**Kick-off: wind-powered polar rover**

Our crews look after weather and snow-survey routes between remote camps. Every visit ties up two people and a vehicle. We want a wheeled rover that drives a preset route unattended, carries survey instruments and recharges itself from the wind. We will build two a year for our own use.

What it must do:
- Carry a 50 kg instrument case, 250 x 350 mm, held by four M8 bolts at 200 x 300 mm, and give it 24 V, 20 W and a data line.
- Run on 48 V, like our other equipment, and drive for 4 hours without wind at the 800 W we expect in deep snow.
- Charge in winds of 8 to 15 m/s.
- Reach 0.6 m/s on firm snow and climb 15 degree slopes.
- Clear ridges 0.4 m high under its belly, and keep every wheel loaded when one stands 0.3 m above the others.
- Stand parked and unattended on level ground through gusts of 35 m/s.
- Work at -25 °C in drifting snow, sealed to IP54.
- Stop everything that moves, by one button, when people are near.

Transport and service:
- It travels assembled in a standard container, through a door 2.28 m high and 2.34 m wide, on a floor space of 2.1 x 1.8 m.
- The camp hoist limits it to 400 kg without payload.
- Technicians repair it at camp with hand tools. No battery may weigh more than 25 kg.

We have a general workshop for machining, sheet metal, welding, tube work, woodwork, plastics forming and printing, and the usual outside suppliers for castings, forgings, mouldings, grinding, heat treatment, coatings and electronics.

---

**High over ridges, low in storms**

The brief pulls two ways. The belly must clear 0.4 m, yet a tall rotor must stand in 35 m/s and pass a 2.28 m door. I budget 300 kg for the rover, but adding up the pieces gives about 354 kg, so I work with 404 kg including payload.

A fixed chassis is simplest. At its lowest, my layout has 123 mm under the belly and an antenna tip at 2.09 m. Fixing the belly at 0.4 m puts the tip at 2.37 m, above the door. So the stance must change.

Each side has two 620 mm arms on one pivot, with a wheel at each end. They swing from 12 to 46 degrees below level, which lifts the body by 620 x (sin 46 - sin 12) = 317 mm. Two links join the arms to a slider in an upright, so both arms open equally. One actuator per side, from the rear arm to the slider, does the work over 83 mm of stroke. With about 287 kg above the wheels, the mean force is 2.82 kN x 317 / (2 x 83) = 5.4 kN. I estimate a peak of 7.7 kN in the high stance. The actuator gives 9 kN and its screw holds 18 kN. One side can thus lift at most 58% of the load; cross slopes are still to be worked out.

**Four wheels on the snow**

Springs would need 0.3 m of travel and let the rotor sway in gusts. Instead each side frame rocks 20 degrees either way, and the body takes the mean angle. A differential gear would need a shaft on the pivots' axis, where the cross beam runs. A lever across the front does the same job outside the hull: it turns on a post and is joined by a rod to the top of each upright.

With one wheel 0.3 m up in the high stance, the wheelbase is 861 mm. The rocker tilts 20.4 degrees and the body half of that, so each joint moves 10.2 degrees.

A 35 m/s gust puts about 0.6 kN on the blades (0.59 m² x 0.86 kPa x 1.2), 0.84 m above the pivots. With payload and mast I count 1 kN m of pitch, or 1.4 kN in each rod at 350 mm. I design for 2 kN. The 40 x 40 x 4 lever then sees 2 kN x 510 / 4600 mm³ = 222 MPa at its pivot hole, so it is S355.

The arms are 60 x 80 x 3 S355 tube. With half the rover on one wheel, bending beside a front arm's link lug is 1.98 kN x 370 / 17 500 mm³ = 42 MPa, or 69 with the drive's peak torque of 480 N m. Tubes are sawn, plates laser-cut, and the pivot seats bored in line after welding, because weld distortion would otherwise bind the bushes. The links are 6061, and pins run in dry bushes that need no grease in the cold.

**Torque at the wheel**

On 15 degrees, with a rolling resistance of 0.25 assumed for soft snow, I need 1.98 kN. At a 325 mm radius that is 161 N m per wheel. One central motor would need chains or shafts across every moving pivot, open to drifting snow. I put a sealed drive in each hub and steer by wheel speed.

An 800 W motor gives 2.4 N m at 3200 rpm. A strain wave reducer of 160 to 1 makes 20 rpm, and I count on 250 N m after losses; the reducer is rated at 294. Two taper roller bearings carry the wheel, with the tyre's middle level with the outer bearing's end, so the gear carries no weight. Housings are turned 6061; in the motor's housing and end shield, bearing seat and pilot are cut in one set-up. The axle is 42CrMo4, ground at the bearings. Rims and tyres are bought quad-bike parts.

**Catching the wind**

The rotor sweeps 0.82 x 0.97 = 0.8 m². At 10 m/s in cold air that wind holds 560 W, of which I hope for a quarter. A propeller of equal area would be 1.01 m across. It must turn into the wind, and its generator would sit at rotor height, about 0.5 m higher than mine. I choose three twisted blades on a vertical axis, with a direct-drive generator at their foot. Its 200 W at 200 rpm is 9.5 N m.

The stop button must hold the rotor too, so a 150 N m spring-applied brake hangs under the generator. I estimate 33 N m of wind torque at 25 m/s and 84 at 40.

Six blades a year don't justify metal tools. Each blade has three rolled 6061 tubes welded to two ribs, under formed polycarbonate skins. The twist is constant, so both half-lengths of a skin come off one wooden tool. Elastic adhesive takes up the skins' shrinkage. At 250 rpm a 3.7 kg blade pulls 3.7 x 0.375 x 26.2² = 0.95 kN, in the plane of its flat arms.

**Hull, power and cables**

A welded steel frame carries the loads; the 5052 hull hangs below it on two screwed straps with foam gaskets. Two 51.2 V, 45 Ah packs lie at the bottom. They hold 4.61 kWh and weigh about 22 kg each. At 200 mm they are 40 mm deeper than packs of 36 Ah, and the belly hangs lower by as much. They take charge only above 0 °C, so a heater mat lies under them.

The payload deck starts 520 mm behind the rotor's axis, clear of the blades. A power and a signal cable for each wheel leave the hull's side by plug, hang in a slack loop beside the pivot, and are clipped along the arm. The autopilot, radios and management board share one foam-lined box. Fifteen plugs and four screws free it.

**Building and mending it**

The frame is welded first, with the flanges for the stub shafts bolted to a jig that holds them parallel. Then come generator and brake, electrical floor, hull, batteries and covers. Each side frame is built outward on its shaft, followed by hub drives, wheels, lever, rotor, deck, mast and control box. The packs come down together on the skid plate, on a jack, and unplug themselves.

**Against the brief**

- Payload: met. At 3 g the deck sees about 88 MPa, and each rail under it 735 N x 230 mm / 2340 mm³ = 72 MPa; they yield at about 190 and 235. The outlet gives 24 W.
- 48 V: met. Four hours at 800 W: met at full capacity, if that covers electronics and heaters. Not shown in the cold: the packs must still give 87% of their 45 Ah, or a third is needed. The rover stops at a fifth of its charge, after 2 x 51.2 V x 45 Ah x 0.8 / 800 W = 4.6 h; packs of 36 Ah would last only 3.7 h.
- Charging at 8 to 15 m/s: the brake opens from 7 to 17 m/s; output is to be tested. At 15 m/s a quarter of the wind's power is 0.47 kW; I must work out whether the 200 W generator then keeps the rotor under 250 rpm, where the brake closes. Refilling from a fifth takes at least 18 h, even at the full 200 W. Below 7 m/s the brake's coil would eat too much of the yield.
- Speed: met, 0.68 m/s. Slope: torque is met; grip is missed on bare tyres. The 1.98 kN is half the rover's weight, and bare rubber on snow holds about 0.3 of it, so each rover gets a set of four chains; they must hold that half, which is to be tested. With their 20 kg or so the climb takes 2.08 kN, or 169 of the 250 N m at each wheel. The arm stands 134 - 102 = 32 mm from the tyre's side, so I take chains that stand out by 20 mm at most.
- Ridges: met, 0.44 m under the belly. The hub motors hang lower, so this lane is about 0.67 m wide.
- Uneven ground: met, 10.2 of 20 degrees.
- Gusts of 35 m/s: to be tested. I estimate tipping at 42 m/s, parked low. Beyond that, or on bare ice, it must be lashed down; the crews must say if it will park on ice. Sliding on snow is open: bare tyres hold 0.3 x 3.47 = 1.04 kN, the blades take 0.6, and the other drag must be added.
- -25 °C and IP54: to be tested.
- One-button stop: provided for wheels, stance, rotor and camera head, to be tested. The stop relays alone would leave the head's 2 N m servos live, so a third contact in the button breaks their 24 V supply. That costs the picture during a stop.
- Transport: met, 1.87 x 1.56 m and 2.09 m high in the lowest stance.
- Mass: to be weighed. The chains add perhaps 20 kg to the 354 kg estimate. That makes 374 kg, within the hoist's 400 but over my 300 kg budget.
- Batteries: met, about 22 kg each.
- Hand tools: met for packs, wheels and control box, which unscrew; missed for pressed bearings and bushes, so their spares must come as assembled units.
- Preset route: the autopilot is drawn; its software isn't, and needs a trial.

Three more limits await the crews' answer. The wheels must roll while the stance changes, or the actuators would be overloaded; the autopilot needs an interlock for this. In the high stance wheel torque is held to 200 N m, so that it doesn't rear up. After a long calm, the rover needs charging from its shore socket.

The model that follows has bare tyres. The chains can come after the rover is built, but before its first slope.

design.py (build123d, millimetres) builds the pieces and their assembly, and ends with product, the parts list, where each made piece names the folder of its shop programs. Its other words: bodies: what moves as one, the first standing still; joins: how the copies of a body hold; joints: a tree, each at 0 in the pose drawn; stops: copies that meet at the end of a range; loops: pins that close a linkage; couples: gears, screws, belts and cables; rolls: how it runs on the floor; cables: drawn only; order: each copy with the way it comes from, and how far; show: about six seconds of the product at work; along: threaded on before the wire is fixed; carries: the load of its use; yearly: how many are made in a year; spec: the ratings, loads, sizes and flows of such a product; drives: what moves each axis; tools: tool points with their payload. Part 1 of 5:

FILE: design.py
"""Wind-powered polar rover: four hub-driven wheels on two height-adjustable rockers, under a three-bladed vertical-axis turbine."""

import math
from functools import cache

from build123d import *


UP = (Align.CENTER, Align.CENTER, Align.MIN)
DOWN = (Align.CENTER, Align.CENTER, Align.MAX)
PITCH = {3: 0.5, 4: 0.7, 5: 0.8, 6: 1, 8: 1.25, 10: 1.5, 12: 1.75, 16: 2, 20: 2.5}
CLEAR = {3: 3.4, 4: 4.5, 5: 5.5, 6: 6.6, 8: 9, 10: 11, 12: 13.5, 16: 16.5}
TAP_DRILL = {3: 2.5, 4: 3.3, 5: 4.2, 6: 5, 8: 6.8, 10: 8.5, 12: 10.2, 16: 14}
OUTLET_D, OUTLET_L = 15, 12


def polar(radius, angle):
    return (radius * math.cos(math.radians(angle)), radius * math.sin(math.radians(angle)))


def circle_of(diameter, count, start=0):
    return [polar(diameter / 2, start + 360 * k / count) for k in range(count)]


def grid(xs, ys):
    return [(x, y) for x in xs for y in ys]


def mirrored(points):
    return [(x, -y) for x, y in points]


def both(size):
    return (-size, size)


def corners(profile):
    """The points of a turned profile; a third number breaks that corner by a chamfer of this size."""
    points = []
    for before, (r, z, *size), after in zip(profile[-1:] + profile[:-1], profile, profile[1:] + profile[:1]):
        for other in (before, after) if size else ():
            part = size[0] / math.dist((r, z), other[:2])
            points.append((r + (other[0] - r) * part, z + (other[1] - z) * part))
        if not size:
            points.append((r, z))
    return points


def half_section(profile):
    """Sketch of (radius, z) points, to revolve about Z."""
    with BuildSketch(Plane.XZ) as section:
        Polygon(*corners(profile), align=None)
    return section.sketch


def ring_profile(outside, bore, length, edge=0.3, z=0):
    return [(bore / 2, z, edge), (outside / 2, z, edge), (outside / 2, z + length, edge), (bore / 2, z + length, edge)]


def face_at(z, way=1):
    """The plane of a face at height z that looks up (1) or down (-1)."""
    return Plane((0, 0, z), (1, 0, 0), (0, 0, way))


def bores(plane, points, diameter, depth):
    """Round holes from a face into the part that is being built."""
    with Locations(plane), Locations(*points):
        Cylinder(diameter / 2, depth, align=DOWN, mode=Mode.SUBTRACT)


def tapped(plane, points, size, depth):
    """Blind threads, with the tap drill two pitches deeper."""
    bores(plane, points, size, depth)
    bores(plane, points, TAP_DRILL[size], depth + 2 * PITCH[size])


def cut_round(points, diameter):
    """Round holes in the sketch that is being drawn."""
    with Locations(*points):
        Circle(diameter / 2, mode=Mode.SUBTRACT)


def round_hull(*circles):
    """Sketch of a band drawn tight round circles (x, y, radius), given anticlockwise."""
    ways = [math.degrees(math.atan2(b[1] - a[1], b[0] - a[0]) - math.acos((a[2] - b[2]) / math.dist(a[:2], b[:2]))) for a,
            b in zip(circles, circles[1:] + circles[:1])]
    on = lambda c, angle: Vector(c[0], c[1]) + Vector(*polar(c[2], angle))
    with BuildSketch() as hull:
        with BuildLine():
            for c, after, came, goes in zip(circles, circles[1:] + circles[:1], ways[-1:] + ways[:-1], ways):
                ThreePointArc(on(c, came), on(c, came + (goes - came) % 360 / 2), on(c, goes))
                Line(on(c, goes), on(after, goes))
        make_face()
    return hull.sketch


def box_section(width, height, wall):
    """Sketch of a hollow steel section, across X."""
    with BuildSketch(Plane.YZ) as section:
        RectangleRounded(width, height, 2 * wall)
        RectangleRounded(width - 2 * wall, height - 2 * wall, wall, mode=Mode.SUBTRACT)
    return section.sketch


def tube_section(outside, wall):
    with BuildSketch() as section:
        Circle(outside / 2)
        Circle(outside / 2 - wall, mode=Mode.SUBTRACT)
    return section.sketch


def strip_section(points, thickness, radius):
    """Sketch in XZ of bent sheet. The points follow one face; the sheet lies to their left."""
    path = [Vector(*p) for p in points]
    ways = [(b - a).normalized() for a, b in zip(path, path[1:])]
    lefts = [Vector(-w.Y, w.X) for w in ways]
    other = [p + (m + n) * (thickness / (1 + m.dot(n))) for p, m, n in zip(path, lefts[:1] + lefts, lefts + lefts[-1:])]
    with BuildSketch(Plane.XZ) as section:
        Polygon(*path, *other[::-1], align=None)
        for a, b, here, there in zip(ways, ways[1:], path[1:], other[1:]):
            for corner, size in zip((there, here) if a.cross(b).Z > 0 else (here, there), (radius, radius + thickness)):
                fillet(min(section.vertices(), key=lambda v: (Vector(v) - corner).length), size)
    return section.sketch


def keyseat(width, length, floor, z):
    """Sketch of the floor of a seat for a round-ended key, on the +x side of a shaft."""
    with BuildSketch(Plane.YZ.offset(floor)) as seat:
        with Locations((0, z)):
            SlotOverall(length, width, rotation=90)
    return seat.sketch


def keyway(width, reach):
    """A keyway through the hub that is being built, on its +x side."""
    Box(reach, width, 1000, align=(Align.MIN, Align.CENTER, Align.CENTER), mode=Mode.SUBTRACT)


def clip_groove(plane, shaft, groove):
    """A circlip's groove (diameter, width) in the shaft that is being built, from the plane on."""
    extrude(plane * tube_section(shaft + 2, (shaft + 2 - groove[0]) / 2), groove[1], mode=Mode.SUBTRACT)


def outlet(plane, points):
    """The sealed cable outlets of a bought unit, on a face of the part that is being built."""
    with Locations(plane.offset(-1)), Locations(*points):
        Cylinder(OUTLET_D / 2, OUTLET_L + 1, align=UP)


# ---------------------------------------------------------------- Wheels (z along the axle, outward, from the tyre's middle)
TYRE_D, TYRE_W, TREAD_DEPTH, TREAD_BLOCKS = 650, 204, 11, 26
BEAD_D, RIM_INSIDE, RIM_D, RIM_HALF = 354.8, 178, 390, 97  # rim 14 x 7, ETRTO drop-centre contour
RIM_WELL_D, RIM_WALL, TYRE_BEAD_D, BEAD_W = 318, 4, 353.5, 13  # the beads grip their seats
SEAT_SLOPE, HUMP_Z, HUMP_R = math.tan(math.radians(5)), 68, 4  # taper of the bead seats, and the safety humps behind them
RIM_SEAT, RIM_BACK, RIM_HUB_FACE = 55, 74, 88  # mounting face, back of the spokes, face of the centre
RIM_BORE, RIM_HUB_D = 62, 144
SPOKES, SPOKE_W, SLIT_W, SLIT_R = 6, 42, 14, (84, 146)
WINDOW_R = (168, 175)  # at the back and at the front
STUD_AT = circle_of(110, 4, 45)  # 4 x 110 quad-bike pattern
LUG_SEAT, LUG_POCKET, LUG_HOLE, LUG_MOUTH, LUG_CONE = 71, 26, 12, 20, math.tan(math.radians(60))  # the nuts centre in seats of 60 degrees
LUG_TIP = LUG_SEAT - (LUG_MOUTH - LUG_HOLE) / 2 * LUG_CONE
VALVE_Z, VALVE_HOLE = 20, 11.3  # TR412 snap-in valve
BEAD_SEAT = [(RIM_D / 2, RIM_HALF, 1), (RIM_D / 2, RIM_INSIDE / 2, 2), (BEAD_D / 2, RIM_INSIDE / 2), (BEAD_D / 2 - 17.5 * SEAT_SLOPE, RIM_INSIDE / 2 - 17.5),
             (BEAD_D / 2 + 0.2, HUMP_Z), (175.7, 64), (175.7, 62)]
RIM_OUTSIDE = [(r, -z, *edge) for r, z, *edge in BEAD_SEAT] + [(RIM_WELL_D / 2, -24), (RIM_WELL_D / 2, 44, 4)] + BEAD_SEAT[::-1]
RIM_INNER = [(RIM_HUB_D / 2 - 2, RIM_SEAT), (RIM_HUB_D / 2 + 2, RIM_BACK, 2.5), (171, RIM_BACK), (171, 63), (RIM_WELL_D / 2 - RIM_WALL, 45.5, 4),
             (RIM_WELL_D / 2 - RIM_WALL, -25), (171.7, -63), (173, -89), (181, -RIM_HALF)]
RIM_FRONT = [(WINDOW_R[1] + 2, RIM_HALF), (RIM_HUB_D / 2, RIM_HUB_FACE), (RIM_BORE / 2, RIM_HUB_FACE, 1), (RIM_BORE / 2, RIM_SEAT, 1)]


def rim_window(z):
    """One opening between two spokes at height z; it widens toward the front."""
    part = (z - RIM_BACK) / (RIM_HALF - RIM_BACK)
    apex = SPOKE_W + 4 * (1 - part)
    tip = polar(RIM_D / 2, 180 / SPOKES)
    with BuildSketch(Plane.XY.offset(z)) as window:
        Polygon((apex, 0), (apex + tip[0], -tip[1]), (apex + tip[0], tip[1]), align=None)
        Circle(WINDOW_R[0] + (WINDOW_R[1] - WINDOW_R[0]) * part, mode=Mode.INTERSECT)
        with Locations((RIM_HUB_D / 2 + 5 - 2 * part, 0)):
            Rectangle(RIM_D, RIM_D, align=(Align.MIN, Align.CENTER), mode=Mode.INTERSECT)
        fillet([v for v in window.vertices() if abs(v.Y) > 1], 10)
    return window.sketch


def rim_slit(z):
    """The slit that doubles a spoke, at height z."""
    with BuildSketch(Plane.XY.offset(z)) as slit:
        with Locations((sum(SLIT_R) / 2, 0)):
            SlotCenterToCenter(SLIT_R[1] - SLIT_R[0], SLIT_W - 0.08 * (RIM_HALF - z))
    return slit.sketch


@cache
def make_rim():
    section = half_section(RIM_OUTSIDE + RIM_FRONT + RIM_INNER)
    section = fillet([corner for corner in section.vertices() if abs(abs(corner.Z) - HUMP_Z) < 0.01], HUMP_R)
    with BuildPart() as openings:
        for shape, angle in ((rim_window, 180 / SPOKES), (rim_slit, 0)):
            loft([Rot(0, 0, angle) * shape(z) for z in (RIM_BACK, RIM_HALF)], ruled=True)
    with BuildPart() as rim:
        revolve(section, Axis.Z)
        with PolarLocations(0, SPOKES):
            add(openings.part, mode=Mode.SUBTRACT)
        bores(face_at(RIM_HALF), STUD_AT, LUG_HOLE, RIM_HALF - RIM_SEAT)
        bores(face_at(RIM_HALF), STUD_AT, LUG_POCKET, RIM_HALF - LUG_SEAT)
        with Locations(*[(x, y, LUG_TIP) for x, y in STUD_AT]):
            Cone(LUG_HOLE / 2, LUG_MOUTH / 2, LUG_SEAT - LUG_TIP, align=UP, mode=Mode.SUBTRACT)
        bores(Plane((0, RIM_WELL_D / 2, VALVE_Z), z_dir=(0, 1, 0)), [(0, 0)], VALVE_HOLE, 2 * RIM_WALL)
    return rim.part


@cache
def make_tyre():
    crown, bead, half = TYRE_D / 2, TYRE_BEAD_D / 2, TYRE_W / 2
    floor = crown - TREAD_DEPTH
    with BuildPart() as groove:  # one pitch of the block tread
        with BuildSketch(Plane.YZ.offset(crown - 50)):
            Polygon((-10, -half - 5), (10, -half - 5), (10, -58), (32, 0), (10, 58), (10, half + 5), (-10, half + 5), (-10, 54), (12, 0), (-10, -54), align=None)
        extrude(amount=55)
        revolve(half_section([(bead, -half - 6), (crown - 46, -half - 6), (crown - 40, -89), (floor - 6, -69), (floor - 3, -48), (floor - 3, 48), (floor - 6, 69),
                              (crown - 40, 89), (crown - 46, half + 6), (bead, half + 6)]), Axis.Z, mode=Mode.SUBTRACT)
    with BuildPart() as tyre:
        with BuildSketch(Plane.XZ):
            with BuildLine() as side:
                Polyline((floor - 11, 0), (floor - 13, 56), (crown - 48, 81), (240, half - 10), (bead + 22, 80),
                         (bead - BEAD_W * SEAT_SLOPE, RIM_INSIDE / 2 - BEAD_W), (bead, RIM_INSIDE / 2), (RIM_D / 2 + 1, RIM_INSIDE / 2))
                ThreePointArc((RIM_D / 2 + 1, RIM_INSIDE / 2), (245, half), (crown - 30, half - 5))
                ThreePointArc((crown - 30, half - 5), (crown - 14, 84), (crown - 5, 66))
                Polyline((crown - 5, 66), (crown - 2, 42), (floor, 40), (floor, 31), (crown, 29), (crown, 0))
                mirror(side.line, Plane.XZ)
            make_face()
        revolve(axis=Axis.Z)
        with PolarLocations(0, TREAD_BLOCKS):
            add(groove.part, mode=Mode.SUBTRACT)
    return tyre.part


# ---------------------------------------------------------------- Turbine blades (about the rotor's axis, z from their lower end)
# At 250 rpm a blade pulls 0.9 kN. Beads of elastic polyurethane, 12 wide, bond the skins on and take up their shrinkage in the cold
BLADES, BLADE_H, BLADE_R = 3, 970, 402
BLADE_FLAT = 28  # the middle of the chord lies this far inside the circle of its edges
BLADE_SPAN, BLADE_TWIST = 59.5, 68  # chord and twist in degrees
BLADE_AT = -64
CHORD, BLADE_SKIN, TAIL_LAP, TIP_T = BLADE_R * math.radians(BLADE_SPAN), 2, 15, 3  # the skins lie on one another at the trailing edge
SPARS = {"Nose spar": (25, 1.5), "Main spar": (45, 2), "Tail spar": (25, 1.5)}  # diameter and wall
SPAR_AT = {"Nose spar": (14, 9), "Main spar": (170, 0), "Tail spar": (305, -8)}  # place along the chord, and the skins' slope there
SKIN_SEAM = 2  # each skin comes in two like lengths that suit the router, with a seam of sealant between them
DRAIN_D, DRAIN_AT = 6, (40, 335)  # holes in the tips, and their places along the chord: the lower tip drains the blade, the upper one vents it
SKIN_L = (BLADE_H - SKIN_SEAM) / 2 - TIP_T
SKIN_PITCH, SKIN_Z = SKIN_L + SKIN_SEAM, [BLADE_H / 2 + z for z in both(SKIN_L / 2)]  # a length is drawn at half height
ARM_LEVELS, BLADE_ARM_T = [85 + k * SKIN_PITCH for k in range(2)], 6  # undersides of the blade arms, and their thickness
RIB_DEPTH, RIB_TAB, RIB_HOLES, TAB_SLOT_W = 18, ((290, 30), (356, 57)), grid((302, 330), [0]), 10  # a rib's tab reaches through the inner skin and lies on its arm


def blade_turn(z):
    return BLADE_TWIST * (0.5 - z / BLADE_H)


def at_level(point, z):
    """A point carried along the blade's twist to height z."""
    return Vector(point.X, point.Y, z).rotate(Axis.Z, blade_turn(z) - blade_turn(point.Z))


def along_twist(point):
    return Vector(point.Y, -point.X, BLADE_H / math.radians(BLADE_TWIST)).normalized()


def on_camber(s):
    """The point s from the nose, at half height."""
    return Vector(*polar(BLADE_R - 4 * BLADE_FLAT * s / CHORD * (1 - s / CHORD), math.degrees(s / BLADE_R) - BLADE_SPAN / 2), BLADE_H / 2)


def arm_angle(level):
    """An arm points at the main spar, where its rib holds it."""
    spar = at_level(on_camber(SPAR_AT["Main spar"][0]), level + 1.5 * BLADE_ARM_T)
    return math.degrees(math.atan2(spar.Y, spar.X))


def skin_seat(way, radius, s, slope):
    """Where the outer (1) or inner (-1) skin lies on a spar, at half height, and the way that it runs there."""
    centre = on_camber(s)
    out = (on_camber(s + 1) - on_camber(s - 1)).cross(along_twist(centre)).normalized().rotate(Axis((0, 0, 0), along_twist(centre)), -way * slope)
    seat = centre + out * way * radius
    return at_level(seat, centre.Z), Vector(-out.Y, out.X).normalized().rotate(Axis.Z, -blade_turn(seat.Z))


@cache
def skin_line(way):
    """The hidden face of a skin at half height, with a margin at nose and tail."""
    seats = [skin_seat(way, SPARS[name][0] / 2, *SPAR_AT[name]) for name in SPARS] + [skin_seat(way, 0, s, 0) for s in (CHORD - TAIL_LAP, CHORD, CHORD + TAIL_LAP)]
    seats.insert(0, (seats[0][0] - seats[0][1] * TAIL_LAP, seats[0][1]))
    with BuildLine() as line:
        Spline(*[point for point, _ in seats], tangents=[run for _, run in seats])
    return line.edge()


def skin_outside(way, part, wall=BLADE_SKIN):
    """The point of the visible face that lies over this part of the hidden one."""
    point = skin_line(way) @ part
    return at_level(point + (skin_line(way) % part).cross(along_twist(point)).normalized() * way * wall, point.Z)


def twisted(rise):
    """Moves a piece up the blade's twist."""
    return Pos(0, 0, rise) * Rot(0, 0, blade_turn(rise) - blade_turn(0))


def skin_edges(way):
    """The points that a skin's nose and tail are trimmed through."""
    seat, run = skin_seat(way, SPARS["Nose spar"][0] / 2, *SPAR_AT["Nose spar"])
    return seat - run * 4, on_camber(CHORD)


def tab_slot():
    """The ends of the slot in an inner skin that a rib's tab passes."""
    level = ARM_LEVELS[0] + SKIN_PITCH / 2
    return [Vector(RIB_TAB[1][0], y, level + 1.5 * BLADE_ARM_T).rotate(Axis.Z, arm_angle(level)) for y in both(RIB_TAB[1][1])]


def skin_trim(way):
    """A skin's outline, seen along x."""
    with BuildSketch(Plane.YZ) as outline:
        with BuildLine():
            rows = [[(at_level(point, z).Y, z) for z in (SKIN_Z[0] + SKIN_L * k / 4 for k in range(5))] for point in skin_edges(way)]
            for row, k in grid(rows, (0, 2)):
                ThreePointArc(*row[k : k + 3])
            for end in (0, -1):
                Line(rows[0][end], rows[1][end])
        make_face()
        if way < 0:
            start, end = tab_slot()
            SlotCenterPoint(((start.Y + end.Y) / 2, end.Z), (end.Y, end.Z), TAB_SLOT_W, mode=Mode.SUBTRACT)
    return outline.sketch


@cache
def make_blade_skin(way):
    with BuildLine() as line:
        add(skin_line(way))
        outside = Spline(*[skin_outside(way, k / 24) for k in range(25)])
        for end in (0, 1):
            Line(skin_line(way) @ end, outside @ end)
    with BuildPart() as skin:
        loft([twisted(SKIN_PITCH * k / 8) * Face(line.wire()) for k in range(-4, 5)])
        extrude(skin_trim(way), 2 * BLADE_R, dir=(1, 0, 0), mode=Mode.INTERSECT)
    return skin.part


def spar_path(name):
    """The nose spar is rolled long, and trimmed to the tips; the others stop short of them."""
    inset = TIP_T + SPARS[name][0] / 4 * (-1 if name == "Nose spar" else 1)
    start = at_level(on_camber(SPAR_AT[name][0]), inset)
    with BuildLine() as path:
        Helix(BLADE_H * 360 / BLADE_TWIST, BLADE_H - 2 * inset, math.hypot(start.X, start.Y), (0, 0, inset), lefthand=True)
    return path.edge().rotate(Axis.Z, math.degrees(math.atan2(start.Y, start.X)))


@cache
def make_spar(name):
    path = spar_path(name)
    with BuildPart() as spar:
        sweep(Plane(path @ 0, z_dir=path % 0) * tube_section(*SPARS[name]), path, is_frenet=True)
        for z, way in ((TIP_T, 1), (BLADE_H - TIP_T, -1)) if name == "Nose spar" else ():
            split(bisect_by=face_at(z, way))
    return spar.part


@cache
def make_blade_rib():
    """About the rotor's axis, along its arm. The spars lean through its notches."""
    turn = -arm_angle(BLADE_H / 2 - 1.5 * BLADE_ARM_T)
    nose, main, tail = centres = [on_camber(s).rotate(Axis.Z, turn) for s, _ in SPAR_AT.values()]
    with BuildPart() as rib:
        with BuildSketch() as outline:
            Polygon(*mirrored(RIB_TAB), (nose.X - RIB_DEPTH / 2, nose.Y), (nose.X + RIB_DEPTH / 2, nose.Y), *[(main.X + RIB_DEPTH / 2, y) for y in both(RIB_TAB[1][1])],
                    (tail.X + RIB_DEPTH / 2, tail.Y), (tail.X - RIB_DEPTH / 2 + 2, tail.Y), *RIB_TAB[::-1], align=None)
            fillet(outline.vertices().group_by(Axis.X)[0], 10)
            for (d, _), centre in zip(SPARS.values(), centres):
                lean = math.acos(along_twist(centre).Z)
                length = d / math.cos(lean) + BLADE_ARM_T * math.tan(lean)
                with Locations((centre.X, centre.Y)):
                    SlotOverall(length, d, rotation=90 + math.degrees(math.atan2(centre.Y, centre.X)), mode=Mode.SUBTRACT)
                    if centre is main:
                        Rectangle(d, length, align=(Align.MIN, Align.CENTER), mode=Mode.SUBTRACT)
            cut_round(RIB_HOLES, CLEAR[8])
        extrude(amount=BLADE_ARM_T)
    return rib.part


@cache
def make_blade_tip():
    """It closes an end of the blade, and is drawn as it would lie at half height."""
    sides = [[(p.X, p.Y) for p in (skin_outside(way, part) for part in (0.05, 0.2, 0.35, 0.5, 0.65, 0.73, 0.81, 0.89, 0.965))] for way in both(1)]
    nose = on_camber(0)
    with BuildPart() as tip:
        with BuildSketch():
            with BuildLine():
                for side, k in grid(sides, range(0, 8, 2)):
                    ThreePointArc(*side[k : k + 3])
                ThreePointArc(sides[0][0], (nose.X, nose.Y), sides[1][0])
                Line(sides[0][-1], sides[1][-1])
            make_face()
            cut_round([(p.X, p.Y) for p in map(on_camber, DRAIN_AT)], DRAIN_D)
        extrude(amount=TIP_T)
    return tip.part


# ---------------------------------------------------------------- Hub drive (z along the axle, outward, from the arm's outer cheek)
# Housing, circular spline, motor housing, end shield and cap meet on turned faces with flange sealant, as do the generator's
WHEEL_OUT, RATIO = 134, 160  # to the tyre's middle; of the reducer
DRIVE_PILOT, HUB_FLANGE_T, DRIVE_BOLTS = 146, 14, circle_of(184, 6, 30)
HUB_SCALLOP, HUB_SCALLOPS, FLANGE_SCALLOP, FLANGE_SCALLOPS = 100, circle_of(256, 6), 76, circle_of(156, 4)  # housing and wheel flange are cut away between their bolts
SPLINE_D, SPLINE_W, SPLINE_Z, SPLINE_SCREWS = 135, 17, 4, circle_of(120, 12)  # strain wave set, size 40
CUP_D, CUP_END, CUP_BOSS, CUP_RING_T, CUP_SCREWS, WAVE_HUB = 101.6, 32.6, 8.5, 4, circle_of(50, 8), 7.4  # eight M10 of class 12.9 pass 1000 N m by friction
AXLE_D, AXLE_THREAD, TAPER_D, TAPER_T, TAPER_CUP = 40, 20, 68, 19, 14.5  # bearing 32008
TAPER_Z = (75, 115)  # backs of the two outer rings
CUP_GRIP = 0.02  # by which the seats of the taper cups lie under size, on the radius
AXLE_BORE, AXLE_BORE_END, CUP_THREAD_L = 24, 110, 15
SEAL_BORE, SEAL_D, SEAL_W, SEAL_Z = 60, 80, 8, 138
WHEEL_FACE, FLANGE_T, SPIGOT_END = WHEEL_OUT + RIM_SEAT, 12, 197
KEY_W, KEY_H, KEY_L, KEY_FLOOR, KEY_REACH, AXLE_KEY_Z = 12, 8, 50, 15, 23.3, 165  # DIN 6885
WASHER_D, WASHER_T, STUD_HOLE = 56, 5, 12  # the washer is hardened, and its nut is tightened to 150 N m
MOTOR_D, MOTOR_STACK, MOTOR_GAP_D, MOTOR_BORE, MOTOR_Z = 85, 23, 63, 51, -43
MOTOR_FLANGE, MOTOR_BODY, MOTOR_END, SHIELD_BACK, CAP_END = -25, 108, -84, -94, -170
SMALL_BORE, SMALL_D, SMALL_W, SMALL_SEAT = 17, 35, 10, 35.02  # bearing 6003; its aluminium seat closes by 0.02 at -30 C
SMALL_Z = (MOTOR_FLANGE - SMALL_W, -90)
SHIELD_SCREWS, LEAD_HOLES, LEAD_HOLE = circle_of(100, 4, 45), circle_of(82, 2), 6
BRAKE_D, BRAKE_L, BRAKE_BORE, BRAKE_SCREWS = 76, 37, 10, circle_of(66, 3, 90)
ENCODER_T, ENCODER_H, ENCODER_SCREWS = 3, 12, circle_of(46, 2)
CAP_FLOOR, CAP_PORTS, GLAND_THREAD = 8, circle_of(60, 2), 16  # glands and panel sockets share the thread M16 x 1.5
WAVE_KEY, BRAKE_KEY = (5, 16, 4, -8), (3, 10, 3.2, -106)  # width, length, floor, z
BRAKE_HUB_END, BRAKE_GROOVE = 19, (9.6, 1.1)  # a ring DIN 471, 10 x 1, keeps the brake's hub against the shaft's shoulder
HUB_HOUSING = [(SPLINE_D / 2 + 0.02, -6, 0.5), (DRIVE_PILOT / 2 - 0.2, -6, 0.5), (DRIVE_PILOT / 2 - 0.2, 0), (102, 0, 1), (102, HUB_FLANGE_T, 1), (67, HUB_FLANGE_T),
               (67, 26), (59, 38), (44, 58), (44, SEAL_Z + 9, 1),
               (SEAL_D / 2, SEAL_Z + 9, 0.6), (SEAL_D / 2, SEAL_Z), (TAPER_D / 2 - CUP_GRIP, SEAL_Z, 0.8), (TAPER_D / 2 - CUP_GRIP, TAPER_Z[1]), (30, TAPER_Z[1]),
               (30, TAPER_Z[0]), (TAPER_D / 2 - CUP_GRIP, TAPER_Z[0]),
               (TAPER_D / 2 - CUP_GRIP, 58), (36, 54), (53, 36), (53, SPLINE_Z, 0.5), (SPLINE_D / 2 + 0.02, SPLINE_Z)]
AXLE = [(0, AXLE_BORE_END + 0.3 * AXLE_BORE), (AXLE_BORE / 2, AXLE_BORE_END), (AXLE_BORE / 2, 28), (15.98, 28, 0.5), (15.98, CUP_END), (34, CUP_END, 2), (34, 55, 1),
        (24, 55), (24, TAPER_Z[0] - TAPER_T), (AXLE_D / 2, TAPER_Z[0] - TAPER_T), (AXLE_D / 2, SPIGOT_END - 2, 1),
        (AXLE_THREAD / 2, SPIGOT_END - 2), (AXLE_THREAD / 2, SPIGOT_END + 31, 1.6), (0, SPIGOT_END + 31)]
WHEEL_FLANGE = [(AXLE_D / 2 + 0.015, TAPER_Z[1] + TAPER_T, 0.5), (25, TAPER_Z[1] + TAPER_T), (25, SEAL_Z - 2), (SEAL_BORE / 2, SEAL_Z - 2, 1.5),
                (SEAL_BORE / 2, 170), (SEAL_BORE / 2 + 1, 170), (36, WHEEL_FACE - FLANGE_T),
                (70, WHEEL_FACE - FLANGE_T, 1), (70, WHEEL_FACE, 1), (RIM_BORE / 2 - 0.05, WHEEL_FACE), (RIM_BORE / 2 - 0.05, SPIGOT_END, 1),
                (AXLE_D / 2 + 0.015, SPIGOT_END, 0.5)]
MOTOR_HOUSING = [(45.5, MOTOR_END, 0.5), (MOTOR_BODY / 2, MOTOR_END, 0.5), (MOTOR_BODY / 2, MOTOR_FLANGE), (72, MOTOR_FLANGE, 0.5), (72, -7, 0.5),
                 (SPLINE_D / 2 + 0.02, -7, 0.5),
                 (SPLINE_D / 2 + 0.02, SPLINE_Z - SPLINE_W), (52, SPLINE_Z - SPLINE_W), (52, -15), (19, -15), (19, -22), (15, -22), (15, MOTOR_FLANGE),
                 (SMALL_SEAT / 2, MOTOR_FLANGE),
                 (SMALL_SEAT / 2, SMALL_Z[0], 0.5), (41.3, SMALL_Z[0]), (41.3, MOTOR_Z), (MOTOR_D / 2 + 0.03, MOTOR_Z), (MOTOR_D / 2 + 0.03, -68),
                 (45.5, -72)]
END_SHIELD = [(15, SHIELD_BACK), (MOTOR_BODY / 2, SHIELD_BACK, 0.5), (MOTOR_BODY / 2, MOTOR_END, 0.5), (45.48, MOTOR_END), (45.48, MOTOR_END + 4, 0.5),
              (SMALL_SEAT / 2, MOTOR_END + 4, 0.5), (SMALL_SEAT / 2, SMALL_Z[1] - 0.4), (15, SMALL_Z[1] - 0.4)]
MOTOR_CAP = [(0, CAP_END), (46, CAP_END, 2), (46, SHIELD_BACK - 5), (MOTOR_BODY / 2, SHIELD_BACK - 5, 0.5), (MOTOR_BODY / 2, SHIELD_BACK, 0.5),
             (44, SHIELD_BACK, 0.5), (44, CAP_END + CAP_FLOOR), (0, CAP_END + CAP_FLOOR)]
MOTOR_SHAFT = [(0, -146), (BRAKE_BORE / 2, -146, 0.5), (BRAKE_BORE / 2, SHIELD_BACK - 5), (SMALL_BORE / 2, SHIELD_BACK - 5, 0.5),
               (SMALL_BORE / 2, SMALL_Z[1] + SMALL_W), (10.5, SMALL_Z[1] + SMALL_W),
               (10.5, -68), (MOTOR_BORE / 2 - 0.02, -68, 0.5), (MOTOR_BORE / 2 - 0.02, MOTOR_Z + 2), (27, MOTOR_Z + 2), (27, MOTOR_Z + 5), (10.5, MOTOR_Z + 5),
               (10.5, SMALL_Z[0]), (SMALL_BORE / 2, SMALL_Z[0]),
               (SMALL_BORE / 2, SPLINE_Z - SPLINE_W - WAVE_HUB, 0.3), (7, SPLINE_Z - SPLINE_W - WAVE_HUB), (7, SPLINE_Z - 0.3, 0.5), (0, SPLINE_Z - 0.3)]
CAP_SPIGOT = 14
CONE_SPACER = ring_profile(47, AXLE_D + 0.1, TAPER_Z[1] - TAPER_Z[0], 0.3,
                           TAPER_Z[0])  # it sets the bearings' preload, and is lapped to its pair at fitting; made to its nominal length
CENTRE_CAP = [(29, 0), (RIM_BORE / 2 + 0.045, 0, 0.8), (RIM_BORE / 2 + 0.045, CAP_SPIGOT), (34, CAP_SPIGOT), (34, 18), (27, 25), (0, 25), (0, 22), (22, 22),
              (29, 15)]


@cache
def make_hub_housing():
    with BuildPart() as housing:
        revolve(half_section(HUB_HOUSING), Axis.Z)
        bores(face_at(0, -1), HUB_SCALLOPS, HUB_SCALLOP, HUB_FLANGE_T)
        bores(face_at(0, -1), DRIVE_BOLTS, 10, HUB_FLANGE_T)
        tapped(face_at(SPLINE_Z, -1), SPLINE_SCREWS, 6, 14)
    return housing.part


@cache
def make_axle():
    with BuildPart() as axle:
        revolve(half_section(AXLE), Axis.Z)
        tapped(face_at(CUP_END, -1), CUP_SCREWS, 10, CUP_THREAD_L)
        extrude(keyseat(KEY_W, KEY_L, KEY_FLOOR, AXLE_KEY_Z), KEY_H, mode=Mode.SUBTRACT)
    return axle.part


@cache
def make_cone_spacer():
    with BuildPart() as spacer:
        revolve(half_section(CONE_SPACER), Axis.Z)
    return spacer.part


@cache
def make_wheel_flange():
    with BuildPart() as flange:
        revolve(half_section(WHEEL_FLANGE), Axis.Z)
        bores(face_at(WHEEL_FACE), STUD_AT, STUD_HOLE, FLANGE_T)
        bores(face_at(WHEEL_FACE), FLANGE_SCALLOPS, FLANGE_SCALLOP, FLANGE_T)
        keyway(KEY_W, KEY_REACH)
    return flange.part


@cache
def make_motor_housing():
    with BuildPart() as housing:
        revolve(half_section(MOTOR_HOUSING), Axis.Z)
        bores(face_at(SPLINE_Z - SPLINE_W), SPLINE_SCREWS, CLEAR[6], 12)
        tapped(face_at(MOTOR_END, -1), SHIELD_SCREWS, 4, 12)
    return housing.part


@cache
def make_end_shield():
    with BuildPart() as shield:
        revolve(half_section(END_SHIELD), Axis.Z)
        bores(face_at(MOTOR_END), SHIELD_SCREWS, CLEAR[4], 10)
        bores(face_at(MOTOR_END + 4), LEAD_HOLES, LEAD_HOLE, 14)
        bores(face_at(MOTOR_END + 4), mirrored(BRAKE_SCREWS), 4, 14)
    return shield.part


@cache
def make_motor_cap():
    with BuildPart() as cap:
        revolve(half_section(MOTOR_CAP), Axis.Z)
        bores(face_at(SHIELD_BACK), SHIELD_SCREWS, CLEAR[4], 5)
        bores(face_at(CAP_END, -1), CAP_PORTS, GLAND_THREAD, CAP_FLOOR)
    return cap.part


@cache
def make_motor_shaft():
    with BuildPart() as shaft:
        revolve(half_section(MOTOR_SHAFT), Axis.Z)
        tapped(face_at(SPLINE_Z - 0.3), [(0, 0)], 5, 12)
        for key in (WAVE_KEY, BRAKE_KEY):
            extrude(keyseat(*key), 4, mode=Mode.SUBTRACT)
        clip_groove(face_at(SHIELD_BACK - BRAKE_HUB_END, -1), BRAKE_BORE, BRAKE_GROOVE)
    return shaft.part


@cache
def make_cup_ring():
    with BuildPart() as ring:
        with BuildSketch():
            Circle(34)
            cut_round([(0, 0)], 32.5)
            cut_round(CUP_SCREWS, CLEAR[10])
        extrude(amount=CUP_RING_T)
    return ring.part


@cache
def make_encoder_plate():
    with BuildPart() as plate:
        with BuildSketch():
            add(round_hull(*[(x, y, 6) for x, y in circle_of(66, 6, 30)]))
            cut_round([(0, 0)], 14)
            cut_round(BRAKE_SCREWS, CLEAR[4])
            cut_round(ENCODER_SCREWS, 3)
        extrude(amount=ENCODER_T)
    return plate.part


@cache
def make_axle_washer():
    with BuildPart() as washer:
        extrude(tube_section(WASHER_D, (WASHER_D - AXLE_THREAD - 1) / 2), WASHER_T)
    return washer.part


@cache
def make_centre_cap():
    with BuildPart() as cap:
        revolve(half_section(CENTRE_CAP), Axis.Z)
    return cap.part


@cache
def make_circular_spline():
    with BuildPart() as spline:
        revolve(half_section(ring_profile(SPLINE_D, CUP_D + 0.2, SPLINE_W, 1, SPLINE_Z - SPLINE_W)), Axis.Z)
        bores(face_at(SPLINE_Z), SPLINE_SCREWS, CLEAR[6], SPLINE_W)
    return spline.part


@cache
def make_flexspline():
    r, mouth = CUP_D / 2 - 0.35, SPLINE_Z - SPLINE_W
    with BuildPart() as cup:
        revolve(half_section([(r - 1.8, mouth), (r, mouth), (r, SPLINE_Z), (r - 0.6, SPLINE_Z + 1), (r - 0.6, CUP_END - 0.6, 4), (32, CUP_END - 0.6), (32, CUP_END),
                              (16, CUP_END),
                              (16, CUP_END - CUP_BOSS), (32, CUP_END - CUP_BOSS), (32, CUP_END - 1.8), (r - 1.8, CUP_END - 1.8, 3.5)]), Axis.Z)
        bores(face_at(CUP_END), CUP_SCREWS, CLEAR[10], CUP_BOSS)
    return cup.part


@cache
def make_wave_generator():
    mouth = SPLINE_Z - SPLINE_W
    with BuildPart() as plug:
        revolve(half_section([(7, mouth - WAVE_HUB), (15.7, mouth - WAVE_HUB), (15.7, mouth + 0.3), (39, mouth + 0.3), (39, mouth + 3), (44, mouth + 3),
                              (44, mouth + 0.3), (48.3, mouth + 0.3),
                              (48.3, SPLINE_Z), (7, SPLINE_Z)]), Axis.Z)
        keyway(WAVE_KEY[0], 9.3)
    return plug.part


@cache
def make_stator_stack(outside, bore, length, slots):
    with BuildPart() as stack:
        with BuildSketch():
            add(tube_section(outside, (outside - bore) / 2))
            with PolarLocations(bore / 2, slots):
                Rectangle(2.4, 1.2, mode=Mode.SUBTRACT)
        extrude(amount=length)
    return stack.part


@cache
def make_stator_winding(outside, bore, length, height):
    """The potted end windings on both faces of a stack."""
    with BuildPart() as winding:
        for z in (-height, length):
            revolve(half_section(ring_profile(outside - 5, bore + 2.6, height, 1.5, z)), Axis.Z)
    return winding.part


@cache
def make_magnet_rotor(outside, bore, length, poles):
    with BuildPart() as rotor:
        with BuildSketch(Plane.XY.offset(-2)):
            add(tube_section(outside, (outside - bore) / 2))
            with PolarLocations(outside / 2, poles):
                Rectangle(5, 0.6, mode=Mode.SUBTRACT)
        extrude(amount=length + 4)
    return rotor.part


@cache
def make_brake_body():
    """Flange, armature and coil; z from the mounting face."""
    with BuildPart() as brake:
        revolve(half_section([(9.5, 0), (BRAKE_D / 2, 0), (BRAKE_D / 2, 5), (BRAKE_D / 2 - 1, 5), (BRAKE_D / 2 - 1, 14.6), (BRAKE_D / 2, 14.6),
                              (BRAKE_D / 2, BRAKE_L, 0.8), (9.5, BRAKE_L),
                              (9.5, 10.65), (29.5, 10.65), (29.5, 5), (9.5, 5)]), Axis.Z)
        bores(face_at(BRAKE_L), BRAKE_SCREWS, 4.3, BRAKE_L)
    return brake.part


@cache
def make_brake_disc():
    with BuildPart() as disc:
        revolve(half_section([(BRAKE_BORE / 2, 5), (9, 5), (9, 5.05), (28.5, 5.05), (28.5, 10.5), (9, 10.5), (9, BRAKE_HUB_END),
                              (BRAKE_BORE / 2, BRAKE_HUB_END)]), Axis.Z)
        keyway(BRAKE_KEY[0], 6.4)
    return disc.part


@cache
def make_encoder_body():
    with BuildPart() as body:
        extrude(round_hull(*[(x, y, 5) for x, y in ENCODER_SCREWS]), 3)
        Cylinder(18, ENCODER_H, align=UP)
        Hole(6)
        bores(face_at(ENCODER_H - 2), [(0, 0)], 28, ENCODER_H - 4)
        bores(face_at(3), ENCODER_SCREWS, CLEAR[3], 3)
    return body.part


@cache
def make_encoder_disc():
    with BuildPart() as disc:
        revolve(half_section([(BRAKE_BORE / 2 + 0.03, 3), (8, 3), (8, 7), (13, 7), (13, 8), (BRAKE_BORE / 2 + 0.03, 8)]), Axis.Z)
    return disc.part


@cache
def make_taper_cup():
    """Outer ring of a 32008; its back on z = 0."""
    with BuildPart() as cup:
        revolve(half_section([(28.2, 0), (TAPER_D / 2, 0, 1), (TAPER_D / 2, TAPER_CUP), (31.8, TAPER_CUP)]), Axis.Z)
    return cup.part


@cache
def make_taper_cone():
    """Inner ring with its rollers and cage."""
    with BuildPart() as cone:
        revolve(half_section([(AXLE_D / 2, 0), (23.5, 0), (23.5, 1), (28.42, 1), (31.77, TAPER_CUP), (31.77, 16.5), (27, 16.5), (27, TAPER_T),
                              (AXLE_D / 2, TAPER_T, 1)]), Axis.Z)
    return cone.part


@cache
def make_shaft_seal():
    with BuildPart() as seal:
        revolve(half_section([(SEAL_D / 2, 0, 0.5), (SEAL_D / 2, SEAL_W), (SEAL_BORE / 2, SEAL_W), (SEAL_BORE / 2, SEAL_W - 0.6), (SEAL_BORE / 2 + 1.5, SEAL_W - 2),
                              (SEAL_BORE / 2, 2.5), (SEAL_BORE / 2, 2),
                              (SEAL_BORE / 2 + 3, 1), (SEAL_BORE / 2 + 3.5, SEAL_W - 2), (SEAL_D / 2 - 2, SEAL_W - 2), (SEAL_D / 2 - 2, 0)]), Axis.Z)
    return seal.part


@cache
def make_wheel_stud():
    with BuildPart() as stud:
        revolve(half_section([(0, -4), (9, -4, 1), (9, 0), (STUD_HOLE / 2, 0), (STUD_HOLE / 2, FLANGE_T - 1, 0.5), (5, FLANGE_T - 1), (5, 40, 0.8), (0, 40)]),
                Axis.Z)
    return stud.part


@cache
def make_lug_nut():
    with BuildPart() as nut:
        with BuildSketch(Plane.XY.offset(7.5)):
            RegularPolygon(8.5, 6, major_radius=False)
        extrude(amount=18.5)
        chamfer(nut.faces().sort_by(Axis.Z)[-1].edges(), 2)
        revolve(half_section([(0, 0), (LUG_HOLE / 2, 0), (LUG_HOLE / 2 + 3.5, 3.5 * LUG_CONE), (LUG_HOLE / 2 + 3.5, 7.5), (0, 7.5)]), Axis.Z)
        bores(face_at(0, -1), [(0, 0)], 10, 21)
    return nut.part


@cache
def make_tyre_valve():
    """z from the rim's well toward the axle."""
    with BuildPart() as valve:
        revolve(half_section([(0, -4), (8, -4, 1), (8, 0), (VALVE_HOLE / 2, 0), (VALVE_HOLE / 2, RIM_WALL + 0.2), (6.4, RIM_WALL + 0.2), (6.4, RIM_WALL + 1.5),
                              (4, 18), (4, 24), (5, 24), (5, 33, 1), (0, 33)]), Axis.Z)
    return valve.part


# ---------------------------------------------------------------- Generator and rotor (z from the top of the foot)
FOOT_D, FOOT_T, FOOT_BORE, NECK_D, NECK_SINK, NECK_SCREWS = 234, 18, 40, 110, 9, circle_of(90, 6, 30)
FOOT_H, FOOT_RIM_D, FOOT_RIM_T, FOOT_BOLTS = 33, 270, 10, circle_of(250, 6, 30)  # its skirt reaches down round the brake, to a rim
GEN_D, GEN_FLOOR, GEN_TOP, GEN_SCREWS = 172, 36, 112, circle_of(161, 6)
GEN_PORT_X, GEN_PORT_Z, GEN_PORT_FACE, GEN_TURN = 85, 47, 24, -120  # the socket of the three phases, on a spot face
# A spring-applied brake of 150 N m hangs under the foot. Wind drives the rotor with 33 N m at 25 m/s and 84 N m at 40; the brake holds to 53 m/s
HOLD_D, HOLD_L, HOLD_BORE, HOLD_SINK, HOLD_SCREWS, HOLD_HUB = 217, 94, 35, 10, circle_of(196, 6), (11, 46)
HOLD_LEAD = Rot(0, 0, 30) * Location(Plane.YZ.offset(HOLD_D / 2)) * Pos(0, 70)
HOLD_KEY = (10, 32, 12.5, -FOOT_T - sum(HOLD_HUB) / 2)  # width, length, floor, z
HOLD_GROOVE, HOLD_TAIL, HOLD_CAP_D = (33, 1.6), 6, 76  # a ring DIN 471, 35 x 1.5, carries the brake's hub, and a cap closes the bore under it
GEN_STATOR, GEN_STACK, GEN_GAP_D, GEN_BORE, GEN_Z = 150, 30, 116, 98, 56
CARRIER_BORE, CARRIER_SEAT = 48, 48.06  # both ground
BIG_D, BIG_W, BIG_Z, BIG_SEAT = 68, 15, (8, 106), 68.03  # bearing 6008; its aluminium seats close by 0.04 at -30 C, and the upper one has 0.5 of float
GEN_SEAL_Z, HUB_FACE, HUB_DISC, HUB_END, HUB_KEY_Z, ROTOR_D = 127, 156, 12, 178, 149, 150
BLADE_ARM_W, BLADE_ARM_X, BLADE_ARM_HOLES, ROTOR_CAP_T = 70, (33, 345), grid([57], both(20)), 5
HUB_BOLTS = [polar(math.hypot(x, y), math.degrees(math.atan2(y, x)) + 360 * k / BLADES) for k in range(BLADES) for x, y in BLADE_ARM_HOLES]
COLUMN_D, COLUMN_WALL, COLUMN_FLANGE = 70, 2, 6
COLUMN_L = ARM_LEVELS[1] - ARM_LEVELS[0] - BLADE_ARM_T - 2 * COLUMN_FLANGE
GEN_FOOT = [(FOOT_BORE / 2, NECK_SINK - FOOT_T), (NECK_D / 2 - 2, NECK_SINK - FOOT_T), (NECK_D / 2 - 2, -FOOT_T, 0.5), (HOLD_D / 2 + 1.5, -FOOT_T),
            (HOLD_D / 2 + 1.5, -FOOT_H, 1), (FOOT_RIM_D / 2, -FOOT_H, 1), (FOOT_RIM_D / 2, FOOT_RIM_T - FOOT_H, 1), (FOOT_D / 2, FOOT_RIM_T - FOOT_H), (FOOT_D / 2, 0, 10),
            (NECK_D / 2 + 4, 0), (NECK_D / 2 + 4, 3, 0.5), (NECK_D / 2 + 0.1, 3, 0.5), (NECK_D / 2 + 0.1, 0), (FOOT_BORE / 2, 0)]
GEN_HOUSING = [(30, 0), (NECK_D / 2, 0, 0.8), (NECK_D / 2, 26), (GEN_D / 2, 34), (GEN_D / 2, GEN_TOP, 0.5), (GEN_STATOR / 2 + 0.03, GEN_TOP, 0.8),
               (GEN_STATOR / 2 + 0.03, GEN_Z), (73.5, GEN_Z),
               (73.5, GEN_FLOOR), (35, GEN_FLOOR), (35, 26), (BIG_SEAT / 2, 24), (BIG_SEAT / 2, BIG_Z[0]), (30, BIG_Z[0])]
GEN_COVER = [(BIG_SEAT / 2, BIG_Z[1], 0.8), (GEN_STATOR / 2 + 0.01, BIG_Z[1], 0.8), (GEN_STATOR / 2 + 0.01, GEN_TOP), (GEN_D / 2, GEN_TOP, 0.5),
             (GEN_D / 2, GEN_TOP + 8, 1), (72, GEN_TOP + 8), (48, GEN_SEAL_Z + 2),
             (48, GEN_SEAL_Z + 9, 1), (SEAL_D / 2, GEN_SEAL_Z + 9, 0.6), (SEAL_D / 2, GEN_SEAL_Z), (31.5, GEN_SEAL_Z), (31.5, BIG_Z[1] + BIG_W + 0.5),
             (BIG_SEAT / 2, BIG_Z[1] + BIG_W + 0.5)]
GEN_SHAFT = [(0, -FOOT_T - HOLD_HUB[1] - HOLD_TAIL), (HOLD_BORE / 2 - 0.01, -FOOT_T - HOLD_HUB[1] - HOLD_TAIL, 1), (HOLD_BORE / 2 - 0.01, BIG_Z[0]),
             (AXLE_D / 2, BIG_Z[0], 1), (AXLE_D / 2, BIG_Z[0] + BIG_W), (23.5, BIG_Z[0] + BIG_W), (23.5, 46), (27, 46), (27, GEN_Z - 4),
             (CARRIER_SEAT / 2, GEN_Z - 4), (CARRIER_SEAT / 2, 74), (23.5, 74),
             (23.5, BIG_Z[1]), (AXLE_D / 2, BIG_Z[1]), (AXLE_D / 2, HUB_END - 2, 1), (AXLE_THREAD / 2, HUB_END - 2), (AXLE_THREAD / 2, HUB_END + 31, 1.6),
             (0, HUB_END + 31)]
MAGNET_CARRIER = [(CARRIER_BORE / 2, GEN_Z - 4, 0.8), (52, GEN_Z - 4), (52, GEN_Z - 2), (GEN_BORE / 2 - 0.02, GEN_Z - 2),
                  (GEN_BORE / 2 - 0.02, GEN_Z + GEN_STACK + 2, 0.8),
                  (44, GEN_Z + GEN_STACK + 2, 0.5), (44, 72), (CARRIER_BORE / 2, 72, 0.8)]
ROTOR_HUB = [(AXLE_D / 2 + 0.015, BIG_Z[1] + BIG_W, 0.5), (24.5, BIG_Z[1] + BIG_W), (24.5, GEN_SEAL_Z - 3), (SEAL_BORE / 2, GEN_SEAL_Z - 3, 1.5),
             (SEAL_BORE / 2, HUB_FACE - HUB_DISC), (ROTOR_D / 2, HUB_FACE - HUB_DISC, 1), (ROTOR_D / 2, HUB_FACE, 1),
             (30.85, HUB_FACE), (30.85, HUB_END, 1), (AXLE_D / 2 + 0.015, HUB_END, 0.5)]


@cache
def make_generator_foot():
    with BuildPart() as foot:
        revolve(half_section(GEN_FOOT), Axis.Z)
        bores(face_at(-FOOT_H, -1), FOOT_BOLTS, CLEAR[8], FOOT_RIM_T)
        bores(face_at(0), NECK_SCREWS, CLEAR[8], FOOT_T)
        bores(face_at(0), HOLD_SCREWS, 8, FOOT_T)
    return foot.part


@cache
def make_generator_housing():
    with BuildPart() as housing:
        revolve(half_section(GEN_HOUSING), Axis.Z)
        tapped(face_at(0, -1), NECK_SCREWS, 8, 19)
        tapped(face_at(GEN_TOP), GEN_SCREWS, 5, 14)
        bores(Plane.YZ.offset(GEN_D / 2), [(0, GEN_PORT_Z)], GEN_PORT_FACE, GEN_D / 2 - GEN_PORT_X)
        bores(Plane.YZ.offset(GEN_D / 2), [(0, GEN_PORT_Z)], GLAND_THREAD, 15)
    return housing.part


@cache
def make_generator_cover():
    with BuildPart() as cover:
        revolve(half_section(GEN_COVER), Axis.Z)
        bores(face_at(GEN_TOP + 8), GEN_SCREWS, CLEAR[5], 8)
    return cover.part


@cache
def make_generator_shaft():
    with BuildPart() as shaft:
        revolve(half_section(GEN_SHAFT), Axis.Z)
        for key in ((KEY_W, KEY_L, KEY_FLOOR, HUB_KEY_Z), HOLD_KEY):
            extrude(keyseat(*key), KEY_H, mode=Mode.SUBTRACT)
        clip_groove(face_at(-FOOT_T - HOLD_HUB[1], -1), HOLD_BORE, HOLD_GROOVE)
    return shaft.part

@cache
def make_rotor_brake_body():
    """Flange, armature and coil, closed by a cover ring; z from the mounting face."""
    bore = HOLD_CAP_D / 2
    with BuildPart() as brake:
        revolve(half_section([(bore, HOLD_L), (bore, 24.4), (89, 24.4), (89, HOLD_HUB[0]), (bore, HOLD_HUB[0]), (bore, 0), (HOLD_D / 2, 0, 0.5),
                              (HOLD_D / 2, HOLD_L, 2)]), Axis.Z)
        bores(face_at(HOLD_L), HOLD_SCREWS, CLEAR[8], HOLD_L)
        bores(face_at(HOLD_L), HOLD_SCREWS, 15, HOLD_SINK)
        outlet(Plane(HOLD_LEAD), [(0, 0)])
    return brake.part


@cache
def make_rotor_brake_cap():
    """z from its outer face into the bore."""
    r = HOLD_CAP_D / 2
    with BuildPart() as cap:
        revolve(half_section([(0, 0), (r, 0), (r, 8, 0.5), (r - 1, 8), (r - 1, 1), (0, 1)]), Axis.Z)
    return cap.part


@cache
def make_rotor_brake_disc():
    start, end = HOLD_HUB
    with BuildPart() as disc:
        revolve(half_section([(HOLD_BORE / 2, start + 0.05, 0.5), (87, start + 0.05), (87, 24), (30, 24), (30, end), (HOLD_BORE / 2, end)]), Axis.Z)
        keyway(HOLD_KEY[0], 20.8)
    return disc.part


@cache
def make_magnet_carrier():
    with BuildPart() as carrier:
        revolve(half_section(MAGNET_CARRIER), Axis.Z)
    return carrier.part


@cache
def make_rotor_hub():
    with BuildPart() as hub:
        revolve(half_section(ROTOR_HUB), Axis.Z)
        bores(face_at(HUB_FACE), HUB_BOLTS, 8, HUB_DISC)
        keyway(KEY_W, KEY_REACH)
    return hub.part


@cache
def make_column_tube():
    with BuildPart() as tube:
        extrude(tube_section(COLUMN_D, COLUMN_WALL), COLUMN_L)
    return tube.part


@cache
def make_column_flange():
    with BuildPart() as flange:
        with BuildSketch():
            Circle(ROTOR_D / 2)
            cut_round([(0, 0)], 62)
            cut_round(HUB_BOLTS, CLEAR[8])
        extrude(amount=COLUMN_FLANGE)
    return flange.part


@cache
def make_rotor_cap():
    with BuildPart() as cap:
        with BuildSketch():
            Circle(ROTOR_D / 2)
            cut_round(HUB_BOLTS, CLEAR[8])
        extrude(amount=ROTOR_CAP_T)
    return cap.part


@cache
def make_blade_arm():
    """A flat bar about the rotor's axis: the blade's pull lies in its plane."""
    with BuildPart() as arm:
        with BuildSketch() as outline:
            with Locations((sum(BLADE_ARM_X) / 2, 0)):
                Rectangle(BLADE_ARM_X[1] - BLADE_ARM_X[0], BLADE_ARM_W)
            fillet(outline.vertices().group_by(Axis.X)[-1], 15)
            cut_round(BLADE_ARM_HOLES + RIB_HOLES, CLEAR[8])
        extrude(amount=BLADE_ARM_T)
    return arm.part


# ---------------------------------------------------------------- Side frames (about the main pivot; an arm runs along x, with z up)
SIDE_Y, ARM_L, ARM_ANGLE = 510, 620, 16
STANCE, ROCK = (-4, 30), 20  # how far the arms swing down from where they stand, and the rockers each way
PIVOT_Z = TYRE_D / 2 + ARM_L * math.sin(math.radians(ARM_ANGLE))
PIVOT_D, PIVOT_BUSH_D, LUG_T, LUG_R, THRUST_T, SHIM_T, LEAD_IN = 40, 44, 18, 36, 2, 1, 0.8
LUG_Y = (2.5, 22.6)  # inner faces of an arm's lugs, one to each side. Their bushes' flanges look outward, so the gap in the middle takes what welding leaves
ROOT_X, ROOT_T, ARM_TUBE, ARM_TUBE_END = 55, 8, (60, 80, 3), 505
ARM_TUBE_L, ARM_TUBE_X = ARM_TUBE_END - ROOT_X - ROOT_T, (ARM_TUBE_END + ROOT_X + ROOT_T) / 2
CHEEK_T, CHEEK_R, RING_D, RING_WALL, CLIP_X = 4, 110, 160, 2, [ARM_TUBE_X + x for x in both(65)]
LINK_AT, HORN_AT, LINK_L, LINK_BOW, LINK_W, LINK_T = (250, 90), (430, 280), 375, 30, 52, 6
PIN_D, LINK_BUSH_D, BUSH_FLANGE, BOSS_D, EYE_W = 20, 23, 1.5, 32, 30
LINK_EYE_D, LINK_EYE_L = 36, 10  # a welded eye is as long as the body of its bush, ISO 3547 20 x 23 x 11.5
LINK_TIE, LINK_TIE_AT, CLIP_Z = (30, 3), (LINK_L / 2, -LINK_BOW), 18
LINK_SWELL = 10  # a plate is this much deeper in the middle, on its hollow side, where the tie's weld softens it
LUG_PAD = (130, 48, 8)  # it carries the link lug's load out to the tube's webs
LINK_PLATES = (-32, 20)  # middles of a link's plates: the two links interleave on the slider's pin
LINK_Y, LINK_GAP = sum(LINK_PLATES) / 2, LINK_PLATES[1] - LINK_PLATES[0] - LINK_T
UPRIGHT_T, UPRIGHT_H, UPRIGHT_W, SLOT_W, BLOCK_L, BLOCK_BORE = 12, 350, 64, 28, 44, 16
BLOCK_Y = LINK_GAP / 2 + LINK_EYE_L - LINK_Y + 0.5
UPRIGHT_Y = LUG_Y[1] + LUG_T + THRUST_T + 0.2  # inner faces of the upright plates
STACK_Y = UPRIGHT_Y + UPRIGHT_T + THRUST_T + SHIM_T + 0.2  # half the length of the pivot; the shims are chosen at fitting, for 0.3 to 0.6 of end play
BEAM_END, BEAM_FLANGE_T, STUB_FLANGE_T, STUB_PILOT, STUB_BOLTS = 414, 11, 14, 25, circle_of(86, 4)
JOURNAL_D = PIVOT_D - 0.05
STUB_SHOULDER = SIDE_Y - STACK_Y - BEAM_END - BEAM_FLANGE_T
STUB_END = STUB_SHOULDER + 2 * STACK_Y
STOP_R, STOP_D, STOP_PIN_D, STOP_BORE, STOP_L, STOP_SLEEVE_L = 120, 44, 30, 16, 54, 20
STOP_AT = [polar(STOP_R, 90 + way * (ROCK + math.degrees(math.asin((UPRIGHT_W + STOP_D) / 2 / STOP_R)))) for way in both(1)]
BALL_W, BALL_D, ROD_EYE, ROD_END_L, ROD_D, ROD_WALL, ROD_TUBE_L, ROD_THREAD_L = 21, 28.6, 42, 66, 22, 4, 396, 30  # rod end M16
ACTUATOR_LEAD = (0, 60, 206)  # on the end of its motor


def on_arm(point, swing=0):
    """Where a point of an arm lies from the pivot, along the rover and up."""
    return polar(math.hypot(*point), math.degrees(math.atan2(point[1], point[0])) - ARM_ANGLE - swing)


def slider_height(swing=0):
    x, z = on_arm(LINK_AT, swing)
    return z + math.sqrt(LINK_L**2 - x**2)


def actuator_length(swing=0):
    return math.dist(on_arm(HORN_AT, swing), (0, slider_height(swing)))


SLOT_ENDS = (math.floor(slider_height(STANCE[1])) - 2, math.ceil(slider_height(STANCE[0])) + 2)  # the actuator's end switches are set to stop it short of these
STUB_SHAFT = [(0, -8), (STUB_PILOT / 2 - 0.02, -8, 0.8), (STUB_PILOT / 2 - 0.02, 0), (55, 0, 1), (55, STUB_FLANGE_T, 1), (30, STUB_FLANGE_T),
              (WASHER_D / 2, STUB_FLANGE_T + 2), (WASHER_D / 2, STUB_SHOULDER), (JOURNAL_D / 2, STUB_SHOULDER),
              (JOURNAL_D / 2, STUB_END, 0.8), (AXLE_THREAD / 2, STUB_END), (AXLE_THREAD / 2, STUB_END + 33, 1.6), (0, STUB_END + 33)]
SLIDER_PIN = [(0, -UPRIGHT_Y - UPRIGHT_T), (BLOCK_BORE / 2 - 0.02, -UPRIGHT_Y - UPRIGHT_T, 1), (BLOCK_BORE / 2 - 0.02, -BLOCK_Y),  # this end slips into its block, with retaining compound,
              (PIN_D / 2 - 0.02, -BLOCK_Y, 1), (PIN_D / 2 - 0.02, BLOCK_Y, 0.5), (BLOCK_BORE / 2 + 0.02, BLOCK_Y),  # and this one is pressed in
              (BLOCK_BORE / 2 + 0.02, UPRIGHT_Y + UPRIGHT_T, 0.8), (0, UPRIGHT_Y + UPRIGHT_T)]
LINK_GRIP, HORN_GRIP = LINK_GAP + 2 * LINK_EYE_L + 0.6, ARM_TUBE[0] + 2 * CHEEK_T
CLIP_GROOVE = (19, 1.3)  # DIN 471, 20 x 1.2
LINK_PIN, HORN_PIN = ([(0, -4), (13.5, -4, 0.8), (13.5, 0), (PIN_D / 2 - 0.02, 0), (PIN_D / 2 - 0.02, end, 1), (0, end)] for end in (LINK_GRIP + 5, HORN_GRIP - 0.3))


def lead_in(part, diameter, size=LEAD_IN):
    """Chamfers both mouths of the holes of this diameter in the part that is being built."""
    chamfer([edge for edge in part.edges().filter_by(GeomType.CIRCLE) if edge.is_closed and abs(2 * edge.radius - diameter) < 0.01], size)


@cache
def make_stub_shaft():
    with BuildPart() as shaft:
        revolve(half_section(STUB_SHAFT), Axis.Z)
        bores(face_at(STUB_FLANGE_T), STUB_BOLTS, CLEAR[10], STUB_FLANGE_T)
    return shaft.part


@cache
def make_thrust_washer():
    with BuildPart() as washer:
        extrude(tube_section(WASHER_D, (WASHER_D - PIVOT_D - 0.4) / 2), THRUST_T)
    return washer.part


@cache
def make_pivot_lug():
    with BuildPart() as lug:
        with BuildSketch():
            Circle(LUG_R)
            Rectangle(ROOT_X, 2 * LUG_R, align=(Align.MIN, Align.CENTER))
            cut_round([(0, 0)], PIVOT_BUSH_D)
        extrude(amount=LUG_T)
        lead_in(lug, PIVOT_BUSH_D)
    return lug.part


@cache
def make_root_plate():
    with BuildPart() as plate:
        with BuildSketch():
            RectangleRounded(92, 92, 6)
            cut_round([(0, -28)], 8)  # vent
        extrude(amount=ROOT_T)
    return plate.part


@cache
def make_cheek(horn, outer):
    """A plate that carries the hub drive. The rear arm's have a horn for the actuator; the inner ones pass the key to the drive's bolts."""
    with BuildPart() as cheek:
        with BuildSketch():
            add(round_hull((ARM_L, 0, CHEEK_R), (400, 20, 10), (400, -20, 10)))
            if horn:
                add(round_hull((ARM_L, 0, CHEEK_R - 6), (*HORN_AT, 24), (HORN_AT[0] + 10, 0, 10)))
                cut_round([HORN_AT], PIN_D)
                cut_round([(490, 135)], 90)
            cut_round([(ARM_L, 0)], DRIVE_PILOT)
            cut_round([(ARM_L + x, y) for x, y in DRIVE_BOLTS], CLEAR[10] if outer else 19)
        extrude(amount=CHEEK_T)
    return cheek.part


@cache
def make_arm_ring():
    with BuildPart() as ring:
        extrude(tube_section(RING_D, RING_WALL), ARM_TUBE[0])
    return ring.part
